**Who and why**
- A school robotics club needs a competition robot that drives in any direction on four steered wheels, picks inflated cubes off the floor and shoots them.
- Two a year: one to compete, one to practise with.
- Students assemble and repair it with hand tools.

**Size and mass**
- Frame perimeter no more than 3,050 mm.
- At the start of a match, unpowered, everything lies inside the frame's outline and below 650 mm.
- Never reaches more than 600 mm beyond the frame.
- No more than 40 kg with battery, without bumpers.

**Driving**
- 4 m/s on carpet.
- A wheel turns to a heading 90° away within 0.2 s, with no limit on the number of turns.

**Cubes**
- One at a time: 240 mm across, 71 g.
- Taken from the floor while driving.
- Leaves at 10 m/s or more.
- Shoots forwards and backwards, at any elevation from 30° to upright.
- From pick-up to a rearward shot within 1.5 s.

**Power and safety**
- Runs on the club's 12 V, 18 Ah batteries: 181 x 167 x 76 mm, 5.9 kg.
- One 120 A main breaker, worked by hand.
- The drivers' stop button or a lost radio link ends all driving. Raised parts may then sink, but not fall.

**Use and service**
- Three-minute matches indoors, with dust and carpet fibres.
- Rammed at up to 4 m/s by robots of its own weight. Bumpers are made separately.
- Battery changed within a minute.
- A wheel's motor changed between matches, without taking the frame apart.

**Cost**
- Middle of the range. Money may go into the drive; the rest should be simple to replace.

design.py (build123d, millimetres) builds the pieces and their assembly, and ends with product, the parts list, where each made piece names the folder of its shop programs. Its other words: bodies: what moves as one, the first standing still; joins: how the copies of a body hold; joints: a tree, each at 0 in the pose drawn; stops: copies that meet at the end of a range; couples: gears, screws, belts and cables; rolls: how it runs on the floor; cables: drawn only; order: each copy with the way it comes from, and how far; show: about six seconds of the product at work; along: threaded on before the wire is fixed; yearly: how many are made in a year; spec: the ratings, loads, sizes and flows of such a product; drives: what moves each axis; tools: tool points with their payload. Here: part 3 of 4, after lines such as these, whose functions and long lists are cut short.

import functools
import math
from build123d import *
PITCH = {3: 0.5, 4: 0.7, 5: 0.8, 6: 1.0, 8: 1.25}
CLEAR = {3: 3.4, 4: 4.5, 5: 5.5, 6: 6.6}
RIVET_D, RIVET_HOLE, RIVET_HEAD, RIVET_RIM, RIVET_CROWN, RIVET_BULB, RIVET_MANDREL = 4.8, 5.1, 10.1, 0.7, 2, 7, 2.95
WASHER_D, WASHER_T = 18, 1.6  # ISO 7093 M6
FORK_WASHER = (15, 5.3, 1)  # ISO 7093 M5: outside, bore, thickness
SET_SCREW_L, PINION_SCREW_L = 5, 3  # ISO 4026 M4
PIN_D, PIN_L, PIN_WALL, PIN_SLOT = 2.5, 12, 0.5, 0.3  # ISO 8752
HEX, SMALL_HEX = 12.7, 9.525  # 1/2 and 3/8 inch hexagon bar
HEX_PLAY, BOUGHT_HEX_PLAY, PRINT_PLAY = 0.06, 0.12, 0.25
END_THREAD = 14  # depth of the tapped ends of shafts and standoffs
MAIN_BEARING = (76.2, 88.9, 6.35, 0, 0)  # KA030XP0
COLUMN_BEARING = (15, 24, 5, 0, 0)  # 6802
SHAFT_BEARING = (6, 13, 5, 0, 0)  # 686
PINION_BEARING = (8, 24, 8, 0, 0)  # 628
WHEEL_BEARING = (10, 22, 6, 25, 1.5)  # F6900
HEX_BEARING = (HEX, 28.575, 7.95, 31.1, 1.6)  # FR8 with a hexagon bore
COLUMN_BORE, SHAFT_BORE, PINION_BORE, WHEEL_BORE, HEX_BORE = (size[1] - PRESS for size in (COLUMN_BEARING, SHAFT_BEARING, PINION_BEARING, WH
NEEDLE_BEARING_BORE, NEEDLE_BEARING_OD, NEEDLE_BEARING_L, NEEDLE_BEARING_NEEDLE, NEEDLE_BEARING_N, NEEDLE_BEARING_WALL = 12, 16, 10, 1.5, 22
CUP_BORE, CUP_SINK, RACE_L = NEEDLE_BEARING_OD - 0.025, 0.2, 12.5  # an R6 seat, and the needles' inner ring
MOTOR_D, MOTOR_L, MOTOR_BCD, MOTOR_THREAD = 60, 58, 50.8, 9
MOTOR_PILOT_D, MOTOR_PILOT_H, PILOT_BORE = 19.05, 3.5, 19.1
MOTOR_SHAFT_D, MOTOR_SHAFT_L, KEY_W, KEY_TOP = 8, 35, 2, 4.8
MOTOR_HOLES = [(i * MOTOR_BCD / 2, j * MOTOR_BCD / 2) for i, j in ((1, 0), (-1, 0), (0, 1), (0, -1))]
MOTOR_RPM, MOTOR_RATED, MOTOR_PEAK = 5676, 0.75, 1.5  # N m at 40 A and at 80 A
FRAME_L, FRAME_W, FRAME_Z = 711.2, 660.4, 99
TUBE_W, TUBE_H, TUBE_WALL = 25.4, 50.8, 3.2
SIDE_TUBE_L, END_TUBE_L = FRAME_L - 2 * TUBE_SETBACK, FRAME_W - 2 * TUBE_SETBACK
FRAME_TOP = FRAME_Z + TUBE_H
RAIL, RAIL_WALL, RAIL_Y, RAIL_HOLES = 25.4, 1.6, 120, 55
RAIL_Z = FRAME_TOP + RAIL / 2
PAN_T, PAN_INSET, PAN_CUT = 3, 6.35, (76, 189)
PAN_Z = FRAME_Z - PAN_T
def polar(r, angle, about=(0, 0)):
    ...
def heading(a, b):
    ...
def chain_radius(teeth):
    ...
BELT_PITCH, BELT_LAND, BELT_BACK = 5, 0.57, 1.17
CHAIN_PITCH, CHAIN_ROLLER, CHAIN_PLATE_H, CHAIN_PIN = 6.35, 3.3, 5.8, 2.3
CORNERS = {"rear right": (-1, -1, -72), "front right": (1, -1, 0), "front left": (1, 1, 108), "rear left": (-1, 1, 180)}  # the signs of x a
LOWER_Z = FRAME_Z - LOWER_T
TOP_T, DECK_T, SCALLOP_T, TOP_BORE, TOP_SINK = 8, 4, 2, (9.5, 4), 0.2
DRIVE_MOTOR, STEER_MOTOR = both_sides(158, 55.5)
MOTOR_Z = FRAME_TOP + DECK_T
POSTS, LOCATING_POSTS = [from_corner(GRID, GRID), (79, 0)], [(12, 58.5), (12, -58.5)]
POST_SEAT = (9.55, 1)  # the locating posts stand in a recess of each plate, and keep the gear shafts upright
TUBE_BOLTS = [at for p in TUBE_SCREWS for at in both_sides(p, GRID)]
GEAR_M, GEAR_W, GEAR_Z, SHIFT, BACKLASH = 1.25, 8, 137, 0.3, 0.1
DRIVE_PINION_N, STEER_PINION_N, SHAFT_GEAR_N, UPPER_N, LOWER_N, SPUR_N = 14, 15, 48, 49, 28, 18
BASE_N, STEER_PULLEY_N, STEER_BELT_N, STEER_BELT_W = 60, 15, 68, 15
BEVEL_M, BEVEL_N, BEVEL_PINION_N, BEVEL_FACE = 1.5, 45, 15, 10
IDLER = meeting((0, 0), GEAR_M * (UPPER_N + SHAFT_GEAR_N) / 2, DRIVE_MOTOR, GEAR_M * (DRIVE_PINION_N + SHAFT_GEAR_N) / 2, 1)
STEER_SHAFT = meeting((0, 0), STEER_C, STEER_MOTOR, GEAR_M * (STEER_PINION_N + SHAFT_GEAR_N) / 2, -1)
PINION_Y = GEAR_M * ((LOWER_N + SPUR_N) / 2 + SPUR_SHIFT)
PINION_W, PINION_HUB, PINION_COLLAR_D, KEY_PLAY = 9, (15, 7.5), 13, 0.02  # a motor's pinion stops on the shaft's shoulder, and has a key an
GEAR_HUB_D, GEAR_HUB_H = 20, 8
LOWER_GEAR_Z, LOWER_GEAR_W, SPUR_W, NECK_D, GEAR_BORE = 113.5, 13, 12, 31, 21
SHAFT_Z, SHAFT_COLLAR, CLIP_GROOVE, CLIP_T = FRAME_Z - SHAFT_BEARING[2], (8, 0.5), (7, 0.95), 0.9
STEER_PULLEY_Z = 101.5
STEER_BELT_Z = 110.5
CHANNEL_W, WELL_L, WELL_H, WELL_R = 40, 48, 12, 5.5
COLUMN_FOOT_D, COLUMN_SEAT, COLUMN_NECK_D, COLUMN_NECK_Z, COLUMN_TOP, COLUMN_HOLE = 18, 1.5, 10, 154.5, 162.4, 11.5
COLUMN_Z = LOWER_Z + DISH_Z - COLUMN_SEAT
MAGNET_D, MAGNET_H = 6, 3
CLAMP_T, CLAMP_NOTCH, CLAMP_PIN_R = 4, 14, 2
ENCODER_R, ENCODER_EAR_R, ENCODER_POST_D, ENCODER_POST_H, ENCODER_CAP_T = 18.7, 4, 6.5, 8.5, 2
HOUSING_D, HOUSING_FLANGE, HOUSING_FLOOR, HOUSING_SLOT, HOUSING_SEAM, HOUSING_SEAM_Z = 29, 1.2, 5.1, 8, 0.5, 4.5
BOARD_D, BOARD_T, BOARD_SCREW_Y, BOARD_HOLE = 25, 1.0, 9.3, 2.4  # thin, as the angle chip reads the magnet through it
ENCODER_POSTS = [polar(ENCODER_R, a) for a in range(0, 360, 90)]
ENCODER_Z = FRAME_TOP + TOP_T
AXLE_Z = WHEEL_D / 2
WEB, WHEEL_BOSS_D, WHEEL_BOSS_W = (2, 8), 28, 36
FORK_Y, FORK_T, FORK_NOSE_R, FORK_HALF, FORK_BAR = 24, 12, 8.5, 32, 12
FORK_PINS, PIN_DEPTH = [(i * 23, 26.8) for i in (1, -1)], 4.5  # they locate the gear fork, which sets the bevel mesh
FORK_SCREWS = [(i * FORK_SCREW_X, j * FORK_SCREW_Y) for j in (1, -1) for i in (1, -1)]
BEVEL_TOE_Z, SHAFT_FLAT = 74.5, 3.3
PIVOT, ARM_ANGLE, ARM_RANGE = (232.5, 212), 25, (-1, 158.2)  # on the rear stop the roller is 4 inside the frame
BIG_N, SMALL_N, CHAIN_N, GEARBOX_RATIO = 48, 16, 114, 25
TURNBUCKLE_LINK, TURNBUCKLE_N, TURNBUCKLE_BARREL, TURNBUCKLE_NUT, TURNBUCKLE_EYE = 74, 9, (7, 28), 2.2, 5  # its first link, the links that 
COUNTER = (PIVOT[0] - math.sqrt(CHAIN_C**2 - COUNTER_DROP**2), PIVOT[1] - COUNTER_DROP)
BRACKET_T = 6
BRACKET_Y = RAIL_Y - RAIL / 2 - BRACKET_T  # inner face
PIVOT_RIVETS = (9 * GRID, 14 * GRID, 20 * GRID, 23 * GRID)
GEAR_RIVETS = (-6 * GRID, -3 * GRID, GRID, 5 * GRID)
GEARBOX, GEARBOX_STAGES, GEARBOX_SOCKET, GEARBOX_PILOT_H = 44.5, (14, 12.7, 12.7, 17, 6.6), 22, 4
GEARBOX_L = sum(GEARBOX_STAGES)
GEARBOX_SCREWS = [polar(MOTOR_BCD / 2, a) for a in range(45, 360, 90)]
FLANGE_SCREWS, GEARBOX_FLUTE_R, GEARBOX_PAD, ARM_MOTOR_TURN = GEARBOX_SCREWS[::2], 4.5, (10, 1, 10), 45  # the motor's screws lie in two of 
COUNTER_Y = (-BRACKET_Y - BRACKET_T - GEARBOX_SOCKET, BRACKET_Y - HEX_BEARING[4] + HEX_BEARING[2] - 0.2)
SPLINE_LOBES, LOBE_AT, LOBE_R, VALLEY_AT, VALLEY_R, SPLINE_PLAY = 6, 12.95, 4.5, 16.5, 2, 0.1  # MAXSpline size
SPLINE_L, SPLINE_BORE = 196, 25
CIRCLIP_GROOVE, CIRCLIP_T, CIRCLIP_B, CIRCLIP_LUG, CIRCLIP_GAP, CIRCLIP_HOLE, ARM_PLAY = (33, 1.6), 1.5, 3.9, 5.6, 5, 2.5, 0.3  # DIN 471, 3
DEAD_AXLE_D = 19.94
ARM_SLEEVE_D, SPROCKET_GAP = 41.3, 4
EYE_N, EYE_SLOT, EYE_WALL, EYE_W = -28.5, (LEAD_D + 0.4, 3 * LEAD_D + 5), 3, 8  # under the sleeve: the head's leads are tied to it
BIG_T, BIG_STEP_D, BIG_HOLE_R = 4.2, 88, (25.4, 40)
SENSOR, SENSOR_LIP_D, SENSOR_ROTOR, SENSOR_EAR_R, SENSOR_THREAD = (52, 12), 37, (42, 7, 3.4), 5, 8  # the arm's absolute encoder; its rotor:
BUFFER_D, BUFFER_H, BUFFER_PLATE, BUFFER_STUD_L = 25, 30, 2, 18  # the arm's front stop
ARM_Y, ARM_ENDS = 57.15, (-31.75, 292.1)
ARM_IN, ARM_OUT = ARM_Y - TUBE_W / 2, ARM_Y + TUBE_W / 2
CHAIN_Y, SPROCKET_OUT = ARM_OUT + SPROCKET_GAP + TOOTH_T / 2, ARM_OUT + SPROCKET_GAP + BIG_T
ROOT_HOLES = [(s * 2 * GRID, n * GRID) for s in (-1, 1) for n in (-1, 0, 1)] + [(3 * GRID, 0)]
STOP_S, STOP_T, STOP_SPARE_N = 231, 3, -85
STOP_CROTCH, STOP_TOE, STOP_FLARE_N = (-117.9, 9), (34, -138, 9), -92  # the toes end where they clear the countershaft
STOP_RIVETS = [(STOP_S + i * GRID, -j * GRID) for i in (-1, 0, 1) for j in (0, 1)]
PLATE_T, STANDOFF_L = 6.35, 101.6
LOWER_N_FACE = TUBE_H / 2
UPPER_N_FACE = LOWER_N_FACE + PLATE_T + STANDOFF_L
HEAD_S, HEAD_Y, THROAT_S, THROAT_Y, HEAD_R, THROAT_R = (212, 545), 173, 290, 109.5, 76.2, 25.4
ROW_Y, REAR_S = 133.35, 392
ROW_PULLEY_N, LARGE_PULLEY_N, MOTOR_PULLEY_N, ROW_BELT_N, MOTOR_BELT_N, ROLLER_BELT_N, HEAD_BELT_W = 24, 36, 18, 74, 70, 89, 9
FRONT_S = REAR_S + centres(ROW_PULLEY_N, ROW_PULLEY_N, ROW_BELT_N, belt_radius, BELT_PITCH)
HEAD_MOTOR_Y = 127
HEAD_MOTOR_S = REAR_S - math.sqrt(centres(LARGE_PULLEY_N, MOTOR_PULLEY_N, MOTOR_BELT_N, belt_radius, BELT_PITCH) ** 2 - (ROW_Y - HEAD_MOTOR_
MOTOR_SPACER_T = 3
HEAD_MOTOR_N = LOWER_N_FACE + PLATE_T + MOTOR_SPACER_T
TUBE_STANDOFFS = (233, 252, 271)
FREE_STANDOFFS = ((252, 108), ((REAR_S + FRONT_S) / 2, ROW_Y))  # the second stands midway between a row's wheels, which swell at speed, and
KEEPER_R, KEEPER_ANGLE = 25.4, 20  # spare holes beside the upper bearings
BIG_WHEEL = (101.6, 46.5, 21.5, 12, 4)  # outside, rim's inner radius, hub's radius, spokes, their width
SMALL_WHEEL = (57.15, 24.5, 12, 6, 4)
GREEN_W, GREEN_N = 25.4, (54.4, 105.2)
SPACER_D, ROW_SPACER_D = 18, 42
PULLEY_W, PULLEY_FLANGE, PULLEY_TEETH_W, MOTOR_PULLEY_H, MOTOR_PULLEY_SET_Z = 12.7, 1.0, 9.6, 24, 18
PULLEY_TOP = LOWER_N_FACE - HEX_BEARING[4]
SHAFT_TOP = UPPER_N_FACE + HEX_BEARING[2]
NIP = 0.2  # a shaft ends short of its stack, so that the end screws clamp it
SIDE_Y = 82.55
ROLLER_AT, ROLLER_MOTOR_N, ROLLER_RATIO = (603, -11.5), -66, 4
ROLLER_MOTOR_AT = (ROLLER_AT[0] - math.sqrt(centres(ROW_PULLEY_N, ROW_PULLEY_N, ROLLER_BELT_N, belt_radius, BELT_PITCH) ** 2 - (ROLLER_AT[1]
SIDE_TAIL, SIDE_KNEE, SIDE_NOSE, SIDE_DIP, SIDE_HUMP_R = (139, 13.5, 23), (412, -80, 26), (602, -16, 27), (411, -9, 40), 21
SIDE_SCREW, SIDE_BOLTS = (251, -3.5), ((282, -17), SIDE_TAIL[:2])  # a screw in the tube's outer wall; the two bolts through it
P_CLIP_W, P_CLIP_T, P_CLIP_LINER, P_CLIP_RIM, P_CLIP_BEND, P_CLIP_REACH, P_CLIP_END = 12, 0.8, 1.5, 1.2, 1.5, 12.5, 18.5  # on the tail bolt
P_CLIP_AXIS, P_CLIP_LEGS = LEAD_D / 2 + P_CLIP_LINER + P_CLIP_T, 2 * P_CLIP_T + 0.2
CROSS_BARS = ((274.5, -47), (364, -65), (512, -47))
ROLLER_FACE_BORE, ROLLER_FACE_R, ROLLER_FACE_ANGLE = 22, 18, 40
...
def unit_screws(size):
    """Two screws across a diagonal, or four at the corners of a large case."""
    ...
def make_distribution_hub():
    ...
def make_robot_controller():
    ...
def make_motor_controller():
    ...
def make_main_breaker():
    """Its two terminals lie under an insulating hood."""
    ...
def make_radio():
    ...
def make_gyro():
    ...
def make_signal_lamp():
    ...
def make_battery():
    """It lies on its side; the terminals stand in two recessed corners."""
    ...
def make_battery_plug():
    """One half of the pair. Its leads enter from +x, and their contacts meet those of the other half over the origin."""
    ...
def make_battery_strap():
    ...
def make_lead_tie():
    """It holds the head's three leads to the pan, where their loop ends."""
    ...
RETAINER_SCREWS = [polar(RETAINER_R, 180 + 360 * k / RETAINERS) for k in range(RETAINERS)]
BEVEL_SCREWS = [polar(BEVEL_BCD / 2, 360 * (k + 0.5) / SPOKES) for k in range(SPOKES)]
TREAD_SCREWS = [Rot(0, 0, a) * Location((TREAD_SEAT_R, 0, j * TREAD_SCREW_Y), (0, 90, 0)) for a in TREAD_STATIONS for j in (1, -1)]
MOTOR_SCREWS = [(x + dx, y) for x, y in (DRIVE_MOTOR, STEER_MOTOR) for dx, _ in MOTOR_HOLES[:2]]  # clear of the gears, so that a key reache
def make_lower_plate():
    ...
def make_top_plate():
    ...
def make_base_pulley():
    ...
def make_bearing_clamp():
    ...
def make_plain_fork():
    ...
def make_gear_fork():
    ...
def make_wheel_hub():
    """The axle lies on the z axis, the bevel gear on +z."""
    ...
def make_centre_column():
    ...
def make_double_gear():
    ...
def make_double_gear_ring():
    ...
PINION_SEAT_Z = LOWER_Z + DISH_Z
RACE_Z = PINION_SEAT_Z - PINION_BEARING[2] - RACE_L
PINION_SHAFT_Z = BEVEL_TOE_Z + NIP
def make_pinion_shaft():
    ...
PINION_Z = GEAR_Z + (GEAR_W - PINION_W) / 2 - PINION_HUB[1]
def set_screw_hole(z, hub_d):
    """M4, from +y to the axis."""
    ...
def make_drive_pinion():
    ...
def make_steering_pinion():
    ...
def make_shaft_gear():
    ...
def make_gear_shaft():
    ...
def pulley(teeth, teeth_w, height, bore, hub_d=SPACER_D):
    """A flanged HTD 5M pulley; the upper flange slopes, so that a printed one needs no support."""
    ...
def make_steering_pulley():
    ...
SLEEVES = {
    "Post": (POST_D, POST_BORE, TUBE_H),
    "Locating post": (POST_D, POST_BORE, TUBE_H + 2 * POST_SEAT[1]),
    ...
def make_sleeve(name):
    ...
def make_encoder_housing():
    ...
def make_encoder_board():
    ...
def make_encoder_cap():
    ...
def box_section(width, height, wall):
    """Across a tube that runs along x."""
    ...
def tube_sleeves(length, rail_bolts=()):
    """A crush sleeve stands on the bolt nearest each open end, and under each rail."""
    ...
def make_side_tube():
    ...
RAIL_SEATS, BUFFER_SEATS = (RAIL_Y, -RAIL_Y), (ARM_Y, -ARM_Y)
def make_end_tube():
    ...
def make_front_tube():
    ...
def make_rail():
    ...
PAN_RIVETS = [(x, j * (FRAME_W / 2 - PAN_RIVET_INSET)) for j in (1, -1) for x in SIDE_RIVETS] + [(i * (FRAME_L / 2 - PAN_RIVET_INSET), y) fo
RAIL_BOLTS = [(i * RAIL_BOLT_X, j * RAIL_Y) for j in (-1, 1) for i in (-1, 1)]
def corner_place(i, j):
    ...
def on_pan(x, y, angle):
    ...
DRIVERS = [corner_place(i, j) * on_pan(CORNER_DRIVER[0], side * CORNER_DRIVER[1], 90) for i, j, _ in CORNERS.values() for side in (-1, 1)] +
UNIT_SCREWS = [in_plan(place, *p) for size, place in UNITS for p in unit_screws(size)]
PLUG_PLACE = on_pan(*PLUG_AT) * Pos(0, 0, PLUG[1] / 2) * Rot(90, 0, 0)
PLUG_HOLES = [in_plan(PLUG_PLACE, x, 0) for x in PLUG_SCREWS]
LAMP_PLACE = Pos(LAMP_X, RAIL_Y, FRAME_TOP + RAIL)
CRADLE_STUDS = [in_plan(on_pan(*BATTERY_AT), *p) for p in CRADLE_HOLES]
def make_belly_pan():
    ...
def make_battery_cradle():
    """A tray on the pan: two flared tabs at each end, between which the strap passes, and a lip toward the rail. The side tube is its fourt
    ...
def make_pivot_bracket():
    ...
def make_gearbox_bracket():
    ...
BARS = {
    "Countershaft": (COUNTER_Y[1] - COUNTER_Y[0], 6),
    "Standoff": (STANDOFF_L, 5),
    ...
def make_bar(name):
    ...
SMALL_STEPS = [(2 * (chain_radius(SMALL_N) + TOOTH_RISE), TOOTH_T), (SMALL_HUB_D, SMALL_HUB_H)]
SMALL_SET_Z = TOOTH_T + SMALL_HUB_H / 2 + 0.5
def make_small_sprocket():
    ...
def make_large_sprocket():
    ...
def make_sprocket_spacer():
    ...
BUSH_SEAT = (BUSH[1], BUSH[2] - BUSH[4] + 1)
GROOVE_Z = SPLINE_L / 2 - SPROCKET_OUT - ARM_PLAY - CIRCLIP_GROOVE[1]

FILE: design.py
def make_spline_tube():
    with BuildPart() as tube:
        extrude(spline(), SPLINE_L)
        revolve(Plane.XZ * rounded([(0, 0), *skin([BUSH_SEAT, (SPLINE_BORE, SPLINE_L - 2 * BUSH_SEAT[1]), BUSH_SEAT], -1), (0, SPLINE_L)]), Axis.Z, mode=Mode.SUBTRACT)
        for z in (GROOVE_Z, SPLINE_L - GROOVE_Z - CIRCLIP_GROOVE[1]):
            revolve(Pos(0, 0, z) * section([(ARM_SLEEVE_D, CIRCLIP_GROOVE[1])], [CIRCLIP_GROOVE], 0), Axis.Z, mode=Mode.SUBTRACT)
    return tube.part


DEAD_AXLE_STEPS = [(DEAD_AXLE_D, 2 * BRACKET_Y)]


def make_dead_axle():
    with BuildPart() as axle:
        revolve(section(DEAD_AXLE_STEPS), Axis.Z)
        with Locations(Location((0, 0, 2 * BRACKET_Y)), Rot(180, 0, 0)):
            add(blind_thread(6, END_THREAD + 2), mode=Mode.SUBTRACT)
    return axle.part


def make_arm_sleeve():
    """The ends of the eye and of its slot slope, so that it prints without support."""
    wide, half = (size / 2 for size in EYE_SLOT)
    root, top = 2 - ARM_SLEEVE_D / 2, EYE_N - wide - EYE_WALL
    with BuildPart() as sleeve:
        extrude(at(0, holes([(0, 0)], ARM_SLEEVE_D)), 2 * ARM_IN)
        with BuildSketch(Plane.YZ):
            with Locations((0, ARM_IN)):
                add(rounded([(top, -half, 2), (root, top - root - half), (root, root - top + half), (top, half, 2)]))
            with Locations((EYE_N, ARM_IN)):
                add(rounded([(0, -half), (wide, wide - half), (wide, half - wide), (0, half), (-wide, half - wide), (-wide, wide - half)]), mode=Mode.SUBTRACT)
        extrude(amount=EYE_W / 2, both=True)
        extrude(spline(PRINT_PLAY), 2 * ARM_IN, mode=Mode.SUBTRACT)
    return sleeve.part


# ---------------------------------------------------------------- arm and head

SPROCKET_SCREWS = [(BIG_HOLE_R[0], 0), (-BIG_HOLE_R[0], 0)]
INNER_WALL_HOLES = [([*ROOT_HOLES, *STOP_RIVETS, *SIDE_BOLTS], RIVET_HOLE)]
OUTER_WALL_HOLES = [(SPROCKET_SCREWS, CLEAR[5]), (SIDE_BOLTS, RIVET_HOLE)]


def arm_tube(outer):
    """x is s and y is n; the wall that carries the sprocket lies toward z = outer."""
    with BuildPart() as tube:
        extrude(Pos(ARM_ENDS[0], 0, 0) * box_section(TUBE_H, TUBE_W, TUBE_WALL), ARM_ENDS[1] - ARM_ENDS[0])
        extrude(spline(SPLINE_PLAY), TUBE_W, both=True, mode=Mode.SUBTRACT)
        for wall, way in ((INNER_WALL_HOLES, -outer), (OUTER_WALL_HOLES, outer)):
            extrude(at(0, [h for points, d in wall for h in holes(points, d)]), way * TUBE_W, mode=Mode.SUBTRACT)
        with BuildSketch(Plane.XZ):
            add(holes([(s, 0) for s in TUBE_STANDOFFS], CLEAR[5]))
        extrude(amount=TUBE_H, both=True, mode=Mode.SUBTRACT)
        extrude(at(0, holes([SIDE_SCREW], 5)), outer * TUBE_W, mode=Mode.SUBTRACT)
    return tube.part


def make_left_arm_tube():
    return arm_tube(1)


def make_right_arm_tube():
    with BuildPart() as tube:
        add(mirror(arm_tube(1), Plane.XY, mode=Mode.PRIVATE))
    return tube.part


def make_stop_fork():
    half, (toe_s, toe_n, toe_r), flare = TUBE_H / 2, STOP_TOE, 150
    side = [(half - 5, half - 5, 5), (half + flare, STOP_FLARE_N + 30, -flare), (toe_s, toe_n, toe_r)]
    with BuildPart() as plate:
        with BuildSketch():
            add(around([*[(-s, n, r) for s, n, r in side], (0, STOP_CROTCH[0], -STOP_CROTCH[1]), *side[::-1]]))
            add(holes([*[(s - STOP_S, n) for s, n in STOP_RIVETS], (0, STOP_SPARE_N)], RIVET_HOLE), mode=Mode.SUBTRACT)
        extrude(amount=STOP_T)
    return plate.part


SHOOTER_SHAFTS = [(s, j * ROW_Y) for j in (1, -1) for s in (REAR_S, FRONT_S)]
STANDOFFS = [(s, j * ARM_Y) for j in (1, -1) for s in TUBE_STANDOFFS] + [(s, j * y) for j in (1, -1) for s, y in FREE_STANDOFFS]
HEAD_MOTOR_SCREWS = [(HEAD_MOTOR_S + s, j * HEAD_MOTOR_Y) for j in (1, -1) for s, _ in MOTOR_HOLES[:2]]


def head_plate(more_holes):
    tip_r = (HEAD_Y - THROAT_Y) / 2
    side = [(HEAD_S[0] + HEAD_R, HEAD_R - HEAD_Y, HEAD_R), (HEAD_S[1] - tip_r, tip_r - HEAD_Y, tip_r), (THROAT_S + THROAT_R, THROAT_R - THROAT_Y, -THROAT_R)]
    with BuildPart() as plate:
        with BuildSketch():
            add(around(side + flipped(side)[::-1]))
            add(holes(SHOOTER_SHAFTS, HEX_BORE) + holes(STANDOFFS, CLEAR[5]) + more_holes, mode=Mode.SUBTRACT)
        extrude(amount=PLATE_T)
    return plate.part


def make_lower_head_plate():
    return head_plate(holes([(HEAD_MOTOR_S, j * HEAD_MOTOR_Y) for j in (1, -1)], 20) + holes(HEAD_MOTOR_SCREWS, CLEAR[5]))


def make_upper_head_plate():
    return head_plate(holes([polar(i * KEEPER_R, math.copysign(KEEPER_ANGLE, y), (s, y)) for s, y in SHOOTER_SHAFTS for i in (1, -1)], RIVET_HOLE))


ROLLER_FACE = [polar(ROLLER_FACE_R, ROLLER_FACE_ANGLE + a) for a in range(0, 360, 60)]


def make_side_plate():
    hump = (*SIDE_SCREW, SIDE_HUMP_R)
    with BuildPart() as plate:
        with BuildSketch():
            add(around([SIDE_TAIL, SIDE_KNEE, SIDE_NOSE, (*SIDE_DIP[:2], -SIDE_DIP[2]), (hump[0] + 31, hump[1] + 7, -10), hump, (hump[0] - 22, hump[1] + 23, -10)]))
            add(holes([ROLLER_AT], HEX_BORE) + holes(CROSS_BARS, CLEAR[6]) + holes([SIDE_SCREW, *SIDE_BOLTS], RIVET_HOLE), mode=Mode.SUBTRACT)
            with Locations(ROLLER_MOTOR_AT):
                add(holes([(0, 0)], ROLLER_FACE_BORE) + holes(ROLLER_FACE, CLEAR[3]), mode=Mode.SUBTRACT)
        extrude(amount=PLATE_T)
    return plate.part


def make_motor_spacer():
    with BuildPart() as spacer:
        with BuildSketch():
            Circle(MOTOR_D / 2)
            add(holes([(0, 0)], MOTOR_PILOT_D + 0.25) + holes(MOTOR_HOLES[:2], CLEAR[5]), mode=Mode.SUBTRACT)
        extrude(amount=MOTOR_SPACER_T)
    return spacer.part


def make_row_pulley():
    return pulley(ROW_PULLEY_N, PULLEY_TEETH_W, PULLEY_W, hexagon(HEX + PRINT_PLAY))


def make_large_pulley():
    return pulley(LARGE_PULLEY_N, PULLEY_TEETH_W, PULLEY_W, hexagon(HEX + PRINT_PLAY))


def make_motor_pulley():
    with BuildPart() as piece:
        add(pulley(MOTOR_PULLEY_N, PULLEY_TEETH_W, MOTOR_PULLEY_H, keyed(MOTOR_SHAFT_D + KEY_PLAY, KEY_PLAY)))
        add(set_screw_hole(MOTOR_PULLEY_SET_Z, SPACER_D), mode=Mode.SUBTRACT)
    return piece.part


# Printed spacers with a hexagon bore: outside, length
SPACERS = {
    "Lower shooter spacer": (SPACER_D, GREEN_N[0] - LOWER_N_FACE - PLATE_T),
    "Middle shooter spacer": (ROW_SPACER_D, GREEN_N[1] - GREEN_N[0] - GREEN_W),
    "Upper shooter spacer": (SPACER_D, UPPER_N_FACE - GREEN_N[1] - GREEN_W),
    "Countershaft spacer": (SPACER_D, BRACKET_Y - HEX_BEARING[4] - ARM_OUT - SPROCKET_GAP - length_of(SMALL_STEPS)),
    "Short roller spacer": (SPACER_D, ROLLER_GAP),
    "Middle roller spacer": (SPACER_D, GREEN_W),
    "Bearing roller spacer": (SPACER_D, SIDE_Y - 2.5 * GREEN_W),
}


def make_spacer(name):
    outside, length = SPACERS[name]
    with BuildPart() as spacer:
        with BuildSketch():
            Circle(outside / 2)
            add(hexagon(HEX + PRINT_PLAY), mode=Mode.SUBTRACT)
        extrude(amount=length)
    return spacer.part


# ---------------------------------------------------------------- where things lie


def meshed(angle, teeth, other, toward):
    """The angle of a gear of other teeth that lies toward that heading from a gear which stands at angle."""
    return toward + 180 + 180 / other + (toward - angle) * teeth / other


DOWN = Rot(180, 0, 0)
WHEEL_SPIN = -38


class Module:
    """The places of one corner's bodies. i, j: the signs of its x and y; steer: the heading of its wheel."""

    def __init__(self, name, i, j, steer):
        self.name, self.i, self.j = name, i, j
        self.fixed, inward = corner_place(i, j), heading((i, j), (0, 0))
        self.turn, self.steer = self.fixed * Rot(0, 0, steer - inward), steer
        self.axle = self.turn * Pos(0, 0, AXLE_Z) * Rot(-90, 0, 0)
        self.wheel = self.axle * Rot(0, 0, WHEEL_SPIN)
        self.pinion = self.turn * spot((0, PINION_Y), 0, -90)
        double = meshed(-90, SPUR_N, LOWER_N, -90) + steer - inward
        idler = meshed(double, UPPER_N, SHAFT_GEAR_N, heading((0, 0), IDLER))
        self.loop = Loop(BASE_N, STEER_PULLEY_N, STEER_BELT_N, steer - inward - heading((0, 0), STEER_SHAFT))
        shaft = heading((0, 0), STEER_SHAFT) + self.loop.far_angle
        self.double = self.fixed * Rot(0, 0, double)
        self.shafts = [self.fixed * spot(IDLER, 0, idler), self.fixed * spot(STEER_SHAFT, 0, shaft)]
        self.rotors = [self.fixed * spot(DRIVE_MOTOR, 0, meshed(idler, SHAFT_GEAR_N, DRIVE_PINION_N, heading(IDLER, DRIVE_MOTOR))),
                       self.fixed * spot(STEER_MOTOR, 0, meshed(shaft, SHAFT_GEAR_N, STEER_PINION_N, heading(STEER_SHAFT, STEER_MOTOR)))]
        self.cans = [self.fixed * spot(centre, MOTOR_Z) for centre in (DRIVE_MOTOR, STEER_MOTOR)]
        self.board = self.fixed * spot((0, 0), ENCODER_Z + HOUSING_FLOOR, 45)


MODULES = [Module(name, *corner) for name, corner in CORNERS.items()]

ALONG, SQUARE = Vector(-1, 0, 0).rotate(Axis.Y, ARM_ANGLE), Vector(0, 0, 1).rotate(Axis.Y, ARM_ANGLE)
HEAD = Location(Plane((PIVOT[0], 0, PIVOT[1]), ALONG, SQUARE))  # x is s, z is n, +y is the right side
FLANK = Location(Plane((PIVOT[0], 0, PIVOT[1]), ALONG, (0, 1, 0)))  # x is s, y is n, +z is the left side
SIDES = (1, -1)


def flank_at(j, point, y, angle=0):
    """On the arm's left (1) or right (-1), y from the middle, with +z outward."""
    return FLANK * spot(point, j * y, angle) * (DOWN if j < 0 else Pos())


def upright(point, y):
    """In the frame's x and z, with +z toward the right side."""
    return Pos(point[0], y, point[1]) * Rot(90, 0, 0)


COUNTER_AT = tuple((FLANK.inverse() * Pos(COUNTER[0], 0, COUNTER[1])).position)[:2]
CHAIN_WAY = heading((0, 0), COUNTER_AT)
CHAIN_LOOP = Loop(BIG_N, SMALL_N, CHAIN_N, -CHAIN_WAY, chain_radius, CHAIN_PITCH)
CHAINS = [FLANK * spot((0, 0), j * CHAIN_Y, CHAIN_WAY) for j in SIDES]
TURNBUCKLE_AT = spot(CHAIN_LOOP.point(CHAIN_LOOP.first + TURNBUCKLE_LINK + TURNBUCKLE_N / 2), 0, 90 - CHAIN_LOOP.top)
COUNTER_TURN = CHAIN_WAY + CHAIN_LOOP.far_angle
SMALL_SPROCKETS = [flank_at(j, COUNTER_AT, ARM_OUT + SPROCKET_GAP, COUNTER_TURN) for j in SIDES]
GEARBOX_AT = upright(COUNTER, -BRACKET_Y - BRACKET_T) * Rot(0, 0, -90)
ARM_CAN = GEARBOX_AT * spot((0, 0), GEARBOX_L, ARM_MOTOR_TURN)
MOTOR_WAY = heading((REAR_S, ROW_Y), (HEAD_MOTOR_S, HEAD_MOTOR_Y))
MOTOR_LOOP = Loop(LARGE_PULLEY_N, MOTOR_PULLEY_N, MOTOR_BELT_N, -MOTOR_WAY)
HEAD_ROTORS = [HEAD * spot((HEAD_MOTOR_S, j * HEAD_MOTOR_Y), 0, j * (MOTOR_WAY + MOTOR_LOOP.far_angle)) for j in SIDES]
HEAD_CANS = [HEAD * spot((HEAD_MOTOR_S, j * HEAD_MOTOR_Y), HEAD_MOTOR_N, 180) for j in SIDES]  # their leads leave rearward, away from the cube
SHAFTS = [HEAD * spot(p, 0) for p in SHOOTER_SHAFTS]
SHAFT_FEET = [PULLEY_TOP - k * PULLEY_W for k in (2, 1, 2, 1)]
BELT_UP = PULLEY_FLANGE + PULLEY_TEETH_W / 2
ROLLER_WAY = heading(ROLLER_AT, ROLLER_MOTOR_AT)
ROLLER_LOOP = Loop(ROW_PULLEY_N, ROW_PULLEY_N, ROLLER_BELT_N, -ROLLER_WAY)
ROLLER_TURN = ROLLER_WAY + ROLLER_LOOP.far_angle
HEX_BEARINGS = [*[p * Pos(0, 0, UPPER_N_FACE) for p in SHAFTS], *[p * Pos(0, 0, LOWER_N_FACE + PLATE_T) * DOWN for p in SHAFTS], *[flank_at(j, ROLLER_AT, SIDE_Y) for j in SIDES],
                FLANK * spot(COUNTER_AT, BRACKET_Y - HEX_BEARING[4] + HEX_BEARING[2], COUNTER_TURN) * DOWN]
SHAFT_ENDS = [*[p * Pos(0, 0, SHAFT_TOP) for p in SHAFTS], *[p * Pos(0, 0, n) * DOWN for p, n in zip(SHAFTS, SHAFT_FEET)], *[flank_at(j, ROLLER_AT, ROLLER_END) for j in SIDES],
              flank_at(1, ROLLER_MOTOR_AT, ROLLER_OUT), flank_at(1, COUNTER_AT, COUNTER_Y[1] + NIP), *[flank_at(j, p, SIDE_Y + PLATE_T) for j in SIDES for p in CROSS_BARS]]
ROLLER_WHEELS = [-GREEN_W / 2] + [j * y - (j < 0) * GREEN_W for j in SIDES for y in (1.5 * GREEN_W, *[ROLLER_OUT + k * (GREEN_W + ROLLER_GAP) for k in range(3)])]
ROLLER_GAPS = [j * y - (j < 0) * ROLLER_GAP for j in SIDES for y in [ROLLER_OUT - ROLLER_GAP + k * (GREEN_W + ROLLER_GAP) for k in range(3)]][1:]
TUBE_Z = FRAME_Z + TUBE_H / 2
SIDE_TUBES = [spot((0, j * (FRAME_W - TUBE_W) / 2), TUBE_Z, 90 + 90 * j) for j in (-1, 1)]
END_TUBES = [spot((i * (FRAME_L - TUBE_W) / 2, 0), TUBE_Z, 90 * i) for i in (-1, 1)]
TUBE_SLEEVES = 2 * [tube_sleeves(SIDE_TUBE_L)] + 2 * [tube_sleeves(END_TUBE_L, RAIL_SEATS)]

CRUSH_SLEEVES = [tube * spot(p, TUBE_WALL - TUBE_H / 2) for tube, points in zip(SIDE_TUBES + END_TUBES, TUBE_SLEEVES) for p in points]
BUFFERS = [END_TUBES[1] * Pos(x, 0, TUBE_H / 2) for x in BUFFER_SEATS]
SENSOR_AT = upright(PIVOT, BRACKET_Y)
P_CLIPS = [flank_at(j, SIDE_BOLTS[1], ARM_IN, 90) * DOWN * Pos(-P_CLIP_REACH, 0, 0) for j in SIDES]
THIN_RIVETS = [spot(p, PAN_Z) * DOWN for p in PAN_RIVETS] + [flank_at(j, p, ARM_IN - STOP_T) * DOWN for j in SIDES for p in STOP_RIVETS]
BRACKET_RIVETS = [Pos(x, j * BRACKET_Y, RAIL_Z) * Rot(j * 90, 0, 0) for j in (-1, 1) for x in PIVOT_RIVETS + GEAR_RIVETS] + [LAMP_PLACE * spot(p, BRACKET_T) for p in unit_screws(LAMP)]

if __name__ == "__main__":
    sleeve = {name: make_sleeve(name) for name in SLEEVES}
    spacer = {name: make_spacer(name) for name in SPACERS}
    bar = {name: make_bar(name) for name in BARS}
    inner, outer = ({size: ring(size) for size in (MAIN_BEARING, COLUMN_BEARING, SHAFT_BEARING, PINION_BEARING, WHEEL_BEARING, HEX_BEARING)} for ring in (inner_ring, outer_ring))
    cap, button = functools.cache(cap_screw), functools.cache(button_screw)
    set_screw, lock_nut, washer = socket_set_screw(SET_SCREW_L), make_lock_nut(), turned([(WASHER_D, WASHER_T)], [(6.4, WASHER_T)], 0)

    def copies(piece, places):
        return [place * piece for place in places]

    def corners(piece, places):
        """A piece in each of the four modules."""
        return copies(piece, [place for m in MODULES for place in places(m)])

    def column_bearings(m):
        return [m.turn * Pos(0, 0, z) for z in (LOWER_GEAR_Z, GEAR_Z + GEAR_W - COLUMN_BEARING[2], FRAME_TOP)]

    def shaft_bearings(m):
        return [shaft * Pos(0, 0, z) for shaft in m.shafts for z in (SHAFT_Z, FRAME_TOP)]

    def pinion_bearing(m):
        return [m.pinion * Pos(0, 0, PINION_SEAT_Z - PINION_BEARING[2])]

    def needle_bearing(m):
        return [m.pinion * Pos(0, 0, LOWER_Z + CUP_SINK)]

    def set_screw_at(z, shaft, length=SET_SCREW_L):
        """On +y, with its tip on a shaft so thick."""
        return Pos(0, shaft / 2 + length, z) * Rot(-90, 0, 0)

    def wheel_bearings(m):
        return [m.wheel * way * Pos(0, 0, SLEEVES["Wheel spacer"][2] / 2) for way in (Pos(), DOWN)]

    assembly = Compound(children=[
        *corners(make_lower_plate(), lambda m: [m.fixed * Pos(0, 0, LOWER_Z)]),  # Module lower plate
        *corners(make_top_plate(), lambda m: [m.fixed * Pos(0, 0, FRAME_TOP)]),  # Module top plate
        *corners(sleeve["Post"], lambda m: [m.fixed * spot(p, FRAME_Z) for p in POSTS]),  # Post
        *corners(sleeve["Locating post"], lambda m: [m.fixed * spot(p, FRAME_Z - POST_SEAT[1]) for p in LOCATING_POSTS]),  # Locating post
        *corners(cap(5, 60), lambda m: [m.fixed * spot(p, ENCODER_Z - TOP_BORE[1]) for p in POSTS + TUBE_BOLTS]),  # Module screw
        *corners(cap(5, 65), lambda m: [m.fixed * spot(p, ENCODER_Z - TOP_BORE[1]) for p in LOCATING_POSTS]),  # Locating post screw
        *corners(outer[MAIN_BEARING], lambda m: [m.fixed * Pos(0, 0, LOWER_Z)]),  # Main bearing outer ring
        *corners(inner[MAIN_BEARING], lambda m: [m.turn * Pos(0, 0, LOWER_Z)]),  # Main bearing inner ring
        *corners(button(5, 8), lambda m: [m.fixed * spot(p, LOWER_Z) * DOWN for p in RETAINER_SCREWS]),  # Retainer screw
        *corners(make_base_pulley(), lambda m: [m.turn * Pos(0, 0, LOWER_Z)]),  # Base pulley
        *corners(make_bearing_clamp(), lambda m: [m.turn * spot((0, 0), LOWER_Z - CLAMP_T, a) for a in (0, 180)]),  # Bearing clamp
        *corners(make_gear_fork(), lambda m: [m.turn * spot((0, FORK_Y), AXLE_Z, 180) * Rot(90, 0, 0)]),  # Gear fork
        *corners(make_plain_fork(), lambda m: [m.turn * Pos(0, -FORK_Y, AXLE_Z) * Rot(90, 0, 0)]),  # Plain fork
        *corners(make_spring_pin(), lambda m: [m.turn * spot(p, LOWER_Z - (CLAMP_T + PIN_L) / 2) for p in FORK_PINS]),  # Fork pin
        *corners(turned([FORK_WASHER[::2]], [FORK_WASHER[1:]], 0), lambda m: [m.turn * spot(p, PINION_SEAT_Z) for p in FORK_SCREWS]),  # Fork washer
        *corners(cap(5, 35), lambda m: [m.turn * spot(p, PINION_SEAT_Z + FORK_WASHER[2]) for p in FORK_SCREWS]),  # Fork screw
        *corners(make_axle(), lambda m: [m.axle * DOWN * Pos(0, 0, FORK_Y + FORK_T)]),  # Wheel axle
        *corners(make_wheel_hub(), lambda m: [m.wheel]),  # Wheel hub
        *corners(make_tread(), lambda m: [m.wheel]),  # Tread
        *corners(button(4, 6), lambda m: [m.wheel * place for place in TREAD_SCREWS]),  # Tread screw
        *corners(make_bevel_gear(), lambda m: [m.wheel * Pos(0, 0, PINION_Y) * DOWN]),  # Bevel gear
        *corners(cap(4, 12), lambda m: [m.wheel * spot(p, WEB[0]) * DOWN for p in BEVEL_SCREWS]),  # Bevel gear screw
        *corners(outer[WHEEL_BEARING], wheel_bearings),  # Wheel bearing outer ring
        *corners(inner[WHEEL_BEARING], wheel_bearings),  # Wheel bearing inner ring
        *corners(sleeve["Wheel spacer"], lambda m: [m.axle * Pos(0, 0, -SLEEVES["Wheel spacer"][2] / 2)]),  # Wheel spacer
        *corners(make_pinion_shaft(), lambda m: [m.pinion * Pos(0, 0, PINION_SHAFT_Z)]),  # Pinion shaft
        *corners(outer[PINION_BEARING], pinion_bearing),  # Pinion bearing outer ring
        *corners(inner[PINION_BEARING], pinion_bearing),  # Pinion bearing inner ring
        *corners(make_needle_bearing_cup(), needle_bearing),  # Needle bearing cup
        *corners(make_needle_bearing_needles(), needle_bearing),  # Needle bearing cage
        *corners(turned([(NEEDLE_BEARING_BORE, RACE_L)], [(PINION_BEARING[0], RACE_L)]), lambda m: [m.pinion * Pos(0, 0, RACE_Z)]),  # Needle bearing race
        *corners(make_bevel_pinion(), lambda m: [m.pinion * Pos(0, 0, AXLE_Z)]),  # Bevel pinion
        *corners(turned([(9, 0.8)], [(4.3, 0.8)], 0), lambda m: [m.pinion * Pos(0, 0, BEVEL_TOE_Z - 0.8)]),  # Pinion washer
        *corners(button(4, 8), lambda m: [m.pinion * Pos(0, 0, BEVEL_TOE_Z - 0.8) * DOWN]),  # Pinion screw with thread lock
        *corners(make_centre_column(), lambda m: [m.turn * Pos(0, 0, COLUMN_Z)]),  # Centre column
        *corners(make_column_screw(), lambda m: [m.turn * Pos(0, 0, LOWER_Z + WELL_H) * DOWN]),  # Column screw with thread lock
        *corners(turned([(MAGNET_D, MAGNET_H)], edge=0.15), lambda m: [m.turn * Pos(0, 0, COLUMN_TOP - MAGNET_H)]),  # Magnet
        *corners(make_double_gear(), lambda m: [m.double * Pos(0, 0, LOWER_GEAR_Z)]),  # Double gear
        *corners(make_double_gear_ring(), lambda m: [m.double * Pos(0, 0, GEAR_Z)]),  # Double gear ring
        *corners(outer[COLUMN_BEARING], column_bearings),  # Column bearing outer ring
        *corners(inner[COLUMN_BEARING], column_bearings),  # Column bearing inner ring
        *corners(sleeve["Gear spacer"], lambda m: [m.turn * Pos(0, 0, LOWER_GEAR_Z + COLUMN_BEARING[2])]),  # Gear spacer
        *corners(sleeve["Column spacer"], lambda m: [m.turn * Pos(0, 0, GEAR_Z + GEAR_W)]),  # Column spacer
        *corners(make_gear_shaft(), lambda m: [shaft * Pos(0, 0, SHAFT_Z) for shaft in m.shafts]),  # Gear shaft
        *corners(outer[SHAFT_BEARING], shaft_bearings),  # Shaft bearing outer ring
        *corners(inner[SHAFT_BEARING], shaft_bearings),  # Shaft bearing inner ring
        *corners(make_shaft_gear(), lambda m: [shaft * Pos(0, 0, GEAR_Z - GEAR_HUB_H) for shaft in m.shafts]),  # Shaft gear
        *corners(set_screw, lambda m: [shaft * set_screw_at(GEAR_Z - GEAR_HUB_H / 2, SMALL_HEX) for shaft in m.shafts]),  # Set screw
        *corners(make_steering_pulley(), lambda m: [m.shafts[1] * Pos(0, 0, STEER_PULLEY_Z)]),  # Steering pulley
        *corners(make_e_clip(), lambda m: [m.shafts[1] * Pos(0, 0, STEER_PULLEY_Z - CLIP_T)]),  # Pulley clip
        *corners(belt(MODULES[0].loop, STEER_BELT_W), lambda m: [m.fixed * spot((0, 0), STEER_BELT_Z, heading((0, 0), STEER_SHAFT))]),  # Steering belt
        *corners(can := make_motor_case(), lambda m: m.cans),  # Motor case
        *corners(rotor := make_motor_rotor(), lambda m: [place * Pos(0, 0, MOTOR_Z) for place in m.rotors]),  # Motor rotor
        *corners(button(5, 12), lambda m: [m.fixed * spot(p, FRAME_TOP) * DOWN for p in MOTOR_SCREWS]),  # Motor screw
        *corners(make_drive_pinion(), lambda m: [m.rotors[0] * Pos(0, 0, PINION_Z)]),  # Drive pinion
        *corners(make_steering_pinion(), lambda m: [m.rotors[1] * Pos(0, 0, PINION_Z)]),  # Steering pinion
        *corners(socket_set_screw(PINION_SCREW_L), lambda m: [place * set_screw_at(PINION_Z + PINION_HUB[1] / 2, MOTOR_SHAFT_D, PINION_SCREW_L) for place in m.rotors]),  # Pinion set screw
        *corners(make_encoder_housing(), lambda m: [m.fixed * Pos(0, 0, ENCODER_Z)]),  # Encoder housing
        *corners(make_encoder_board(), lambda m: [m.board]),  # Encoder board
        *corners(make_board_screw(), lambda m: [m.board * Pos(0, j * BOARD_SCREW_Y, BOARD_T) for j in SIDES]),  # Board screw
        *corners(sleeve["Encoder post"], lambda m: [m.fixed * spot(p, ENCODER_Z + HOUSING_FLANGE) for p in ENCODER_POSTS]),  # Encoder post
        *corners(make_encoder_cap(), lambda m: [m.fixed * Pos(0, 0, ENCODER_Z + HOUSING_FLANGE + ENCODER_POST_H)]),  # Encoder cap
        *corners(button(3, 16), lambda m: [m.fixed * spot(p, ENCODER_Z + HOUSING_FLANGE + ENCODER_POST_H + ENCODER_CAP_T) for p in ENCODER_POSTS]),  # Encoder screw

        *copies(make_side_tube(), SIDE_TUBES),  # Side tube
        END_TUBES[0] * make_end_tube(),  # End tube-1
        END_TUBES[1] * make_front_tube(),  # Front tube-1
        *copies(make_buffer_stud(), BUFFERS),  # Buffer stud
        *copies(make_buffer_rubber(), BUFFERS),  # Buffer rubber
        *copies(sleeve["Crush sleeve"], CRUSH_SLEEVES),  # Crush sleeve
        Pos(0, 0, PAN_Z) * make_belly_pan(),  # Belly pan-1
        *copies(rivet_body(PAN_T + TUBE_WALL), THIN_RIVETS),  # Thin plate rivet
        *copies(rivet_mandrel(PAN_T + TUBE_WALL), THIN_RIVETS),  # Thin plate rivet mandrel
        *copies(make_rail(), [Pos(0, j * RAIL_Y, RAIL_Z) for j in (-1, 1)]),  # Rail
        *copies(cap(5, 65), [spot(p, PAN_Z) * DOWN for p in RAIL_BOLTS]),  # Rail screw
        *copies(lock_nut, [spot(p, FRAME_TOP + RAIL_WALL) for p in RAIL_BOLTS]),  # Rail nut
        *copies(make_pivot_bracket(), [upright(PIVOT, y) for y in (-BRACKET_Y, BRACKET_Y + BRACKET_T)]),  # Pivot bracket
        *copies(make_gearbox_bracket(), [upright(COUNTER, y) for y in (-BRACKET_Y, BRACKET_Y + BRACKET_T)]),  # Gearbox bracket
        *copies(rivet_body(BRACKET_T + RAIL_WALL), BRACKET_RIVETS),  # Bracket rivet
        *copies(rivet_mandrel(BRACKET_T + RAIL_WALL), BRACKET_RIVETS),  # Bracket rivet mandrel

        GEARBOX_AT * make_gearbox_housing(),  # Gearbox housing-1
        flank_at(-1, COUNTER_AT, BRACKET_Y + BRACKET_T, COUNTER_TURN) * make_gearbox_output(),  # Gearbox output-1
        GEARBOX_AT * make_gearbox_input(),  # Gearbox input-1
        *copies(button(5, 12), [GEARBOX_AT * spot(p, -BRACKET_T) * DOWN for p in GEARBOX_SCREWS]),  # Gearbox screw
        *copies(cap(5, 12), [GEARBOX_AT * spot(p, GEARBOX_L - GEARBOX_STAGES[-1]) * DOWN for p in FLANGE_SCREWS]),  # Flange screw
        *copies(can, [ARM_CAN, *HEAD_CANS]),  # Motor case
        *copies(rotor, [GEARBOX_AT * Pos(0, 0, GEARBOX_L), *[place * Pos(0, 0, HEAD_MOTOR_N) for place in HEAD_ROTORS]]),  # Motor rotor
        FLANK * spot(COUNTER_AT, COUNTER_Y[0], COUNTER_TURN) * bar["Countershaft"],  # Countershaft-1
        *copies(make_small_sprocket(), SMALL_SPROCKETS),  # Small sprocket
        *copies(set_screw, [place * set_screw_at(SMALL_SET_Z, HEX) for place in SMALL_SPROCKETS]),  # Set screw
        SMALL_SPROCKETS[0] * Pos(0, 0, length_of(SMALL_STEPS)) * spacer["Countershaft spacer"],  # Countershaft spacer-1
        *copies(chain(CHAIN_LOOP), CHAINS),  # Chain
        *copies(make_turnbuckle(), [place * TURNBUCKLE_AT for place in CHAINS]),  # Turnbuckle
        FLANK * Pos(0, 0, -BRACKET_Y) * make_dead_axle(),  # Arm axle-1
        *copies(button(6, 20), [flank_at(j, (0, 0), BRACKET_Y + BRACKET_T) for j in SIDES]),  # Arm axle screw with thread lock
        SENSOR_AT * make_arm_encoder_case(),  # Arm encoder case-1
        FLANK * Pos(0, 0, BRACKET_Y - SENSOR_ROTOR[2] - SENSOR_ROTOR[1]) * make_arm_encoder_rotor(),  # Arm encoder rotor-1
        SENSOR_AT * spot(SENSOR_EAR, -BRACKET_T) * DOWN * button(5, 12),  # Arm encoder screw-1

        FLANK * Pos(0, 0, -SPLINE_L / 2) * make_spline_tube(),  # Spline tube-1
        *copies(make_pivot_bush(), [flank_at(j, (0, 0), SPLINE_L / 2) for j in SIDES]),  # Pivot bush
        FLANK * Pos(0, 0, -ARM_IN) * make_arm_sleeve(),  # Arm sleeve-1
        FLANK * Pos(0, 0, ARM_Y) * make_left_arm_tube(),  # Left arm tube-1
        FLANK * Pos(0, 0, -ARM_Y) * make_right_arm_tube(),  # Right arm tube-1
        *copies(make_sprocket_spacer(), [flank_at(j, (0, 0), ARM_OUT) for j in SIDES]),  # Sprocket spacer
        *copies(make_large_sprocket(), [flank_at(j, (0, 0), ARM_OUT + SPROCKET_GAP) for j in SIDES]),  # Large sprocket
        *copies(button(5, 45), [flank_at(j, p, SPROCKET_OUT) for j in SIDES for p in SPROCKET_SCREWS]),  # Sprocket screw
        *copies(lock_nut, [flank_at(j, p, ARM_IN, 30) * DOWN for j in SIDES for p in SPROCKET_SCREWS]),  # Sprocket nut
        *copies(make_circlip(), [FLANK * Pos(0, 0, j * (SPROCKET_OUT + ARM_PLAY) - (j < 0) * CIRCLIP_T) for j in SIDES]),  # Spline circlip
        *copies(make_stop_fork(), [FLANK * Pos(STOP_S, 0, z) for z in (ARM_IN - STOP_T, -ARM_IN)]),  # Stop fork

        HEAD * Pos(0, 0, LOWER_N_FACE) * make_lower_head_plate(),  # Lower head plate-1
        HEAD * Pos(0, 0, UPPER_N_FACE) * make_upper_head_plate(),  # Upper head plate-1
        *copies(bar["Standoff"], [HEAD * spot(p, LOWER_N_FACE + PLATE_T, 30 if abs(p[1]) == ROW_Y else 0) for p in STANDOFFS]),  # Standoff
        *copies(cap(5, 70), [HEAD * spot(p, -TUBE_H / 2) * DOWN for p in STANDOFFS[:6]]),  # Head screw
        *copies(button(5, 20), [*[HEAD * spot(p, UPPER_N_FACE + PLATE_T) for p in STANDOFFS], *[HEAD * spot(p, LOWER_N_FACE) * DOWN for p in STANDOFFS[6:]]]),  # Plate screw
        *copies(button(5, 16), [HEAD * spot(p, LOWER_N_FACE) * DOWN for p in HEAD_MOTOR_SCREWS]),  # Shooter motor screw
        *copies(make_motor_spacer(), [place * Pos(0, 0, -MOTOR_SPACER_T) for place in HEAD_CANS]),  # Motor spacer
        *copies(make_motor_pulley(), [place * Pos(0, 0, SHAFT_FEET[0]) for place in HEAD_ROTORS]),  # Motor pulley
        *copies(set_screw, [place * set_screw_at(SHAFT_FEET[0] + MOTOR_PULLEY_SET_Z, MOTOR_SHAFT_D) for place in HEAD_ROTORS]),  # Pulley set screw
        *copies(outer[HEX_BEARING], HEX_BEARINGS),  # Hex bearing outer ring
        *copies(inner[HEX_BEARING], HEX_BEARINGS),  # Hex bearing inner ring
        *copies(bar["Rear shooter shaft"], [p * Pos(0, 0, SHAFT_FEET[0] + NIP) for p in SHAFTS[::2]]),  # Rear shooter shaft
        *copies(bar["Front shooter shaft"], [p * Pos(0, 0, SHAFT_FEET[1] + NIP) for p in SHAFTS[1::2]]),  # Front shooter shaft
        *copies(compliant_wheel(BIG_WHEEL), [p * Pos(0, 0, n) for p in SHAFTS for n in GREEN_N]),  # Shooter wheel
        *copies(spacer["Lower shooter spacer"], [p * Pos(0, 0, LOWER_N_FACE + PLATE_T) for p in SHAFTS]),  # Lower shooter spacer
        *copies(spacer["Middle shooter spacer"], [p * Pos(0, 0, GREEN_N[0] + GREEN_W) for p in SHAFTS]),  # Middle shooter spacer
        *copies(spacer["Upper shooter spacer"], [p * Pos(0, 0, GREEN_N[1] + GREEN_W) for p in SHAFTS]),  # Upper shooter spacer
        *copies(make_row_pulley(), [*[p * Pos(0, 0, SHAFT_FEET[1]) for p in SHAFTS], flank_at(1, ROLLER_AT, ROLLER_OUT) * DOWN, flank_at(1, ROLLER_MOTOR_AT, ROLLER_OUT, ROLLER_TURN) * DOWN]),  # Row pulley
        *copies(make_large_pulley(), [p * Pos(0, 0, SHAFT_FEET[0]) for p in SHAFTS[::2]]),  # Large pulley
        *copies(belt(Loop(ROW_PULLEY_N, ROW_PULLEY_N, ROW_BELT_N), HEAD_BELT_W), [p * Pos(0, 0, SHAFT_FEET[1] + BELT_UP) for p in SHAFTS[::2]]),  # Row belt
        *copies(belt(MOTOR_LOOP, HEAD_BELT_W), [p * spot((0, 0), SHAFT_FEET[0] + BELT_UP, j * MOTOR_WAY) * way for p, j, way in zip(SHAFTS[::2], SIDES, (Pos(), DOWN))]),  # Motor belt
        *copies(washer, SHAFT_ENDS),  # End washer
        *copies(button(6, 12), [place * Pos(0, 0, WASHER_T) for place in SHAFT_ENDS[:12]]),  # End screw with nylon patch

        *copies(make_side_plate(), [FLANK * Pos(0, 0, z) for z in (SIDE_Y, -SIDE_Y - PLATE_T)]),  # Side plate
        *copies(bar["Cross bar"], [FLANK * spot(p, -SIDE_Y) for p in CROSS_BARS]),  # Cross bar
        *copies(button(6, 20), [place * Pos(0, 0, WASHER_T) for place in SHAFT_ENDS[12:]]),  # Cross bar screw
        *copies(sleeve["Side spacer"], [flank_at(j, p, ARM_OUT) for j in SIDES for p in (SIDE_SCREW, *SIDE_BOLTS)]),  # Side spacer
        *copies(washer, [flank_at(j, p, SIDE_Y + PLATE_T) for j in SIDES for p in (SIDE_SCREW, *SIDE_BOLTS)]),  # Side washer
        *copies(button(5, 25), [flank_at(j, SIDE_SCREW, SIDE_Y + PLATE_T + WASHER_T) for j in SIDES]),  # Short side screw
        *copies(button(5, 55), [flank_at(j, p, SIDE_Y + PLATE_T + WASHER_T) for j in SIDES for p in SIDE_BOLTS]),  # Long side screw
        *copies(lock_nut, [flank_at(j, p, y) * DOWN for j in SIDES for p, y in zip(SIDE_BOLTS, (ARM_IN, ARM_IN - P_CLIP_LEGS))]),  # Side nut
        *copies(make_p_clip_band(), P_CLIPS),  # Lead clip band
        *copies(make_p_clip_liner(), P_CLIPS),  # Lead clip liner
        FLANK * spot(ROLLER_AT, NIP / 2 - ROLLER_END) * bar["Roller shaft"],  # Roller shaft-1
        *copies(compliant_wheel(SMALL_WHEEL), [FLANK * spot(ROLLER_AT, y) for y in ROLLER_WHEELS]),  # Roller wheel
        *copies(spacer["Middle roller spacer"], [flank_at(j, ROLLER_AT, GREEN_W / 2) for j in SIDES]),  # Middle roller spacer
        *copies(spacer["Bearing roller spacer"], [flank_at(j, ROLLER_AT, 2.5 * GREEN_W) for j in SIDES]),  # Bearing roller spacer
        *copies(spacer["Short roller spacer"], [FLANK * spot(ROLLER_AT, y) for y in ROLLER_GAPS]),  # Short roller spacer
        flank_at(1, ROLLER_MOTOR_AT, SIDE_Y) * Rot(0, 0, 2 * ROLLER_FACE_ANGLE) * DOWN * make_roller_motor_case(),  # Roller motor case-1
        flank_at(1, ROLLER_MOTOR_AT, SIDE_Y, ROLLER_TURN) * DOWN * make_roller_motor_output(),  # Roller motor output-1
        *copies(button(3, 12), [flank_at(1, ROLLER_MOTOR_AT, SIDE_Y + PLATE_T) * spot(p, 0) for p in ROLLER_FACE[::2]]),  # Roller motor screw
        FLANK * spot(ROLLER_AT, ROLLER_OUT - BELT_UP, ROLLER_WAY) * belt(ROLLER_LOOP, HEAD_BELT_W),  # Roller belt-1

        on_pan(*BATTERY_AT) * Pos(0, 0, CRADLE_T) * make_battery(),  # Battery-1
        *copies(make_battery_plug(), [PLUG_PLACE * Rot(0, 0, a) for a in (0, 180)]),  # Battery plug
        *copies(cap(3, 20), [spot(p, FRAME_Z + PLUG[1]) for p in PLUG_HOLES]),  # Plug screw
        on_pan(*BATTERY_AT) * make_battery_strap(),  # Battery strap-1
        on_pan(*BATTERY_AT) * make_battery_cradle(),  # Battery cradle-1
        *copies(make_stud(), [spot(p, FRAME_Z + CRADLE_T) * DOWN for p in CRADLE_STUDS]),  # Cradle stud
        *copies(lock_nut, [spot(p, PAN_Z) * DOWN for p in CRADLE_STUDS]),  # Cradle nut
        on_pan(*HUB_AT) * make_distribution_hub(),  # Distribution hub-1
        on_pan(*CONTROLLER_AT) * make_robot_controller(),  # Robot controller-1
        on_pan(*BREAKER_AT) * make_main_breaker(),  # Main breaker-1
        on_pan(*RADIO_AT) * make_radio(),  # Radio-1
        on_pan(*GYRO_AT) * make_gyro(),  # Gyro-1
        *copies(make_motor_controller(), DRIVERS),  # Motor controller
        *copies(cap(3, 8), [spot(p, FRAME_Z + FOOT_T) for p in UNIT_SCREWS]),  # Unit screw
        on_pan(TIE_X, 0, 0) * make_lead_tie(),  # Lead tie-1
        LAMP_PLACE * make_signal_lamp(),  # Signal lamp-1
    ])


# ---------------------------------------------------------------- the product


def made(material, finish, *names):
    return {name: {"folder": name.lower().replace(" ", "_"), "material": material, "finish": finish} for name in names}


def bought(what, finish, *names, **more):
    return {name: {"bought": what, "finish": finish, **more} for name in names}


def bearing(name, what, grams=None):
    shares = {"outer": 0.65, "inner": 0.35}
    return {f"{name} {ring} ring": {"bought": what, "finish": "ground steel", **({"material": "bearing steel", "grams": grams * share} if grams else {})} for ring, share in shares.items()}

def timing_belt(name, width, teeth):
    return bought(f"timing belt HTD 5M, {width} wide, endless, {teeth * BELT_PITCH} long, {teeth} teeth", "black rubber", name, material="rubber", flexible=True, grams=round(0.017 * width * teeth))


def tapped(d, points, z0, z1):
    return [{"male": False, "d": d, "pitch": PITCH[d], "from": [*p, z0], "to": [*p, z1]} for p in points]


def of(name, *numbers):
    return [f"{name}-{n}" for n in numbers]


def upto(name, first, last):
    return of(name, *range(first, last + 1))


def rings(name, *numbers):
    return of(f"{name} outer ring", *numbers) + of(f"{name} inner ring", *numbers)


def rivets(name, first, last):
    return upto(name, first, last) + upto(f"{name} mandrel", first, last)


def xyz(place, x=0, y=0, z=0):
    return [round(v, 3) for v in (place * Pos(x, y, z)).position]


def way_of(place, x=0, y=0, z=1):
    return [round(v, 6) for v in (place * Pos(x, y, z)).position - place.position]


def hinge(name, on, place, **more):
    return {"name": name, "type": "hinge", "on": on, "moves": name, "at": xyz(place), "axis": way_of(place), **more}


def put(names, way=None, travel=40, **more):
    return {"put": [names] if isinstance(names, str) else names, **({"from": list(way), "travel": travel} if way else {}), **more}


def group(name, *steps):
    return {"group": name, "steps": list(steps)}


def gears(follows, drive, ratio, *between):
    return {"follows": follows, "drive": drive, "ratio": ratio, "between": list(between)}


def belted(follows, drive, ratio, band, *between):
    return {**gears(follows, drive, ratio, *between), "belt": band}


def drive(joint, motor, ratio, efficiency, **more):
    return {"joint": joint, "by": of("Motor case", motor) + of("Motor rotor", motor), "rated": round(MOTOR_RATED * ratio * efficiency, 1),
            "peak": round(MOTOR_PEAK * ratio * efficiency, 1), "speed": round(6 * MOTOR_RPM / ratio), "brake": False, **more}


def against(way):
    return [-v for v in way]


UP, BELOW, LEFT, RIGHT = [0, 0, 1], [0, 0, -1], [0, 1, 0], [0, -1, 0]
OVER, UNDER = way_of(HEAD), way_of(HEAD, z=-1)
STEER_RATIO = SHAFT_GEAR_N / STEER_PINION_N * BASE_N / STEER_PULLEY_N
DRIVE_RATIO = UPPER_N / DRIVE_PINION_N * SPUR_N / LOWER_N * BEVEL_N / BEVEL_PINION_N
MOTOR = f"brushless motor 60 mm, 12 V, {MOTOR_RPM} rpm, {MOTOR_RATED} N m rated at 40 A, 2.6 N m stall, Hall encoder"
GEARBOX_NAME = f"planetary gearbox {GEARBOX_RATIO}:1, 44.5 square, two stages, 1/2 inch hexagon socket"
ROLLER_MOTOR = f"brushless gear motor 35 mm, 12 V, {ROLLER_RATIO}:1, 2750 rpm, 0.7 N m rated at 20 A, Hall encoder"
NEEDLE_BEARING = "drawn cup needle bearing HK1210, 12 x 16 x 10"
ARM_ENCODER = "absolute through-bore encoder for the spline tube, 12 bit, 5 V, PWM"
BUFFER = f"rubber buffer with stud {BUFFER_D} x {BUFFER_H}, M6 x {BUFFER_STUD_L}, 70 Shore A"
P_CLIP = "P-clip 8 mm, band 12 wide, rubber-lined steel, M5"
RIVET = "blind rivet 3/16 inch, dome, aluminium, grip 6 to 8"
ALU, HARD_ALU, STEEL = "aluminium 6061-T6", "aluminium 7075-T6", "alloy steel 42CrMo4"
SILVER, BLUE_GREY, BLACK, BLACK_STEEL = "aluminium", "#9ca5b8 anodised aluminium", "#1e1e1e anodised aluminium", "blackened steel"

pieces = {
    **made(ALU, BLUE_GREY, "Module lower plate", "Module top plate", "Post", "Locating post", "Crush sleeve", "Base pulley", "Wheel hub", "Encoder post", "Encoder cap"),
    **made(HARD_ALU, BLUE_GREY, "Gear fork", "Plain fork"),
    **made(ALU, SILVER, "Bearing clamp", "Wheel spacer", "Gear spacer", "Column spacer", "Side spacer", "Side tube", "End tube", "Front tube", "Rail", "Belly pan",
           "Motor spacer", "Pivot bracket", "Gearbox bracket", "Spline tube", "Left arm tube", "Right arm tube", "Sprocket spacer", "Stop fork"),
    **made(HARD_ALU, SILVER, "Centre column", "Gear shaft"),
    **made(HARD_ALU, BLACK, "Shaft gear", "Large sprocket", "Rear shooter shaft", "Front shooter shaft", "Roller shaft"),
    **made(ALU, BLACK, "Standoff", "Cross bar"),
    **made(STEEL, BLACK_STEEL, "Double gear", "Double gear ring", "Pinion shaft", "Drive pinion", "Steering pinion", "Countershaft", "Small sprocket", "Arm axle"),
    **made("aluminium 5052-H32", SILVER, "Battery cradle"),
    **made("PC", "clear", "Lower head plate", "Upper head plate", "Side plate"),
    **made("PETG", "black plastic", "Row pulley", "Large pulley"),
    **made("PETG", "dark grey plastic", "Arm sleeve", *SPACERS),
    **made("PETG", "light grey plastic", "Encoder housing"),
    **made("FR4", "green", "Encoder board"),
    **bought(MOTOR, "#333333 paint", "Motor case", material="aluminium", grams=392, threads=tapped(5, MOTOR_HOLES, 0, MOTOR_THREAD)),
    **bought(MOTOR, "steel", "Motor rotor", material="steel", grams=33),
    **bought(GEARBOX_NAME, BLACK, "Gearbox housing", material="aluminium", grams=290, threads=tapped(5, GEARBOX_SCREWS, 0, 10)),
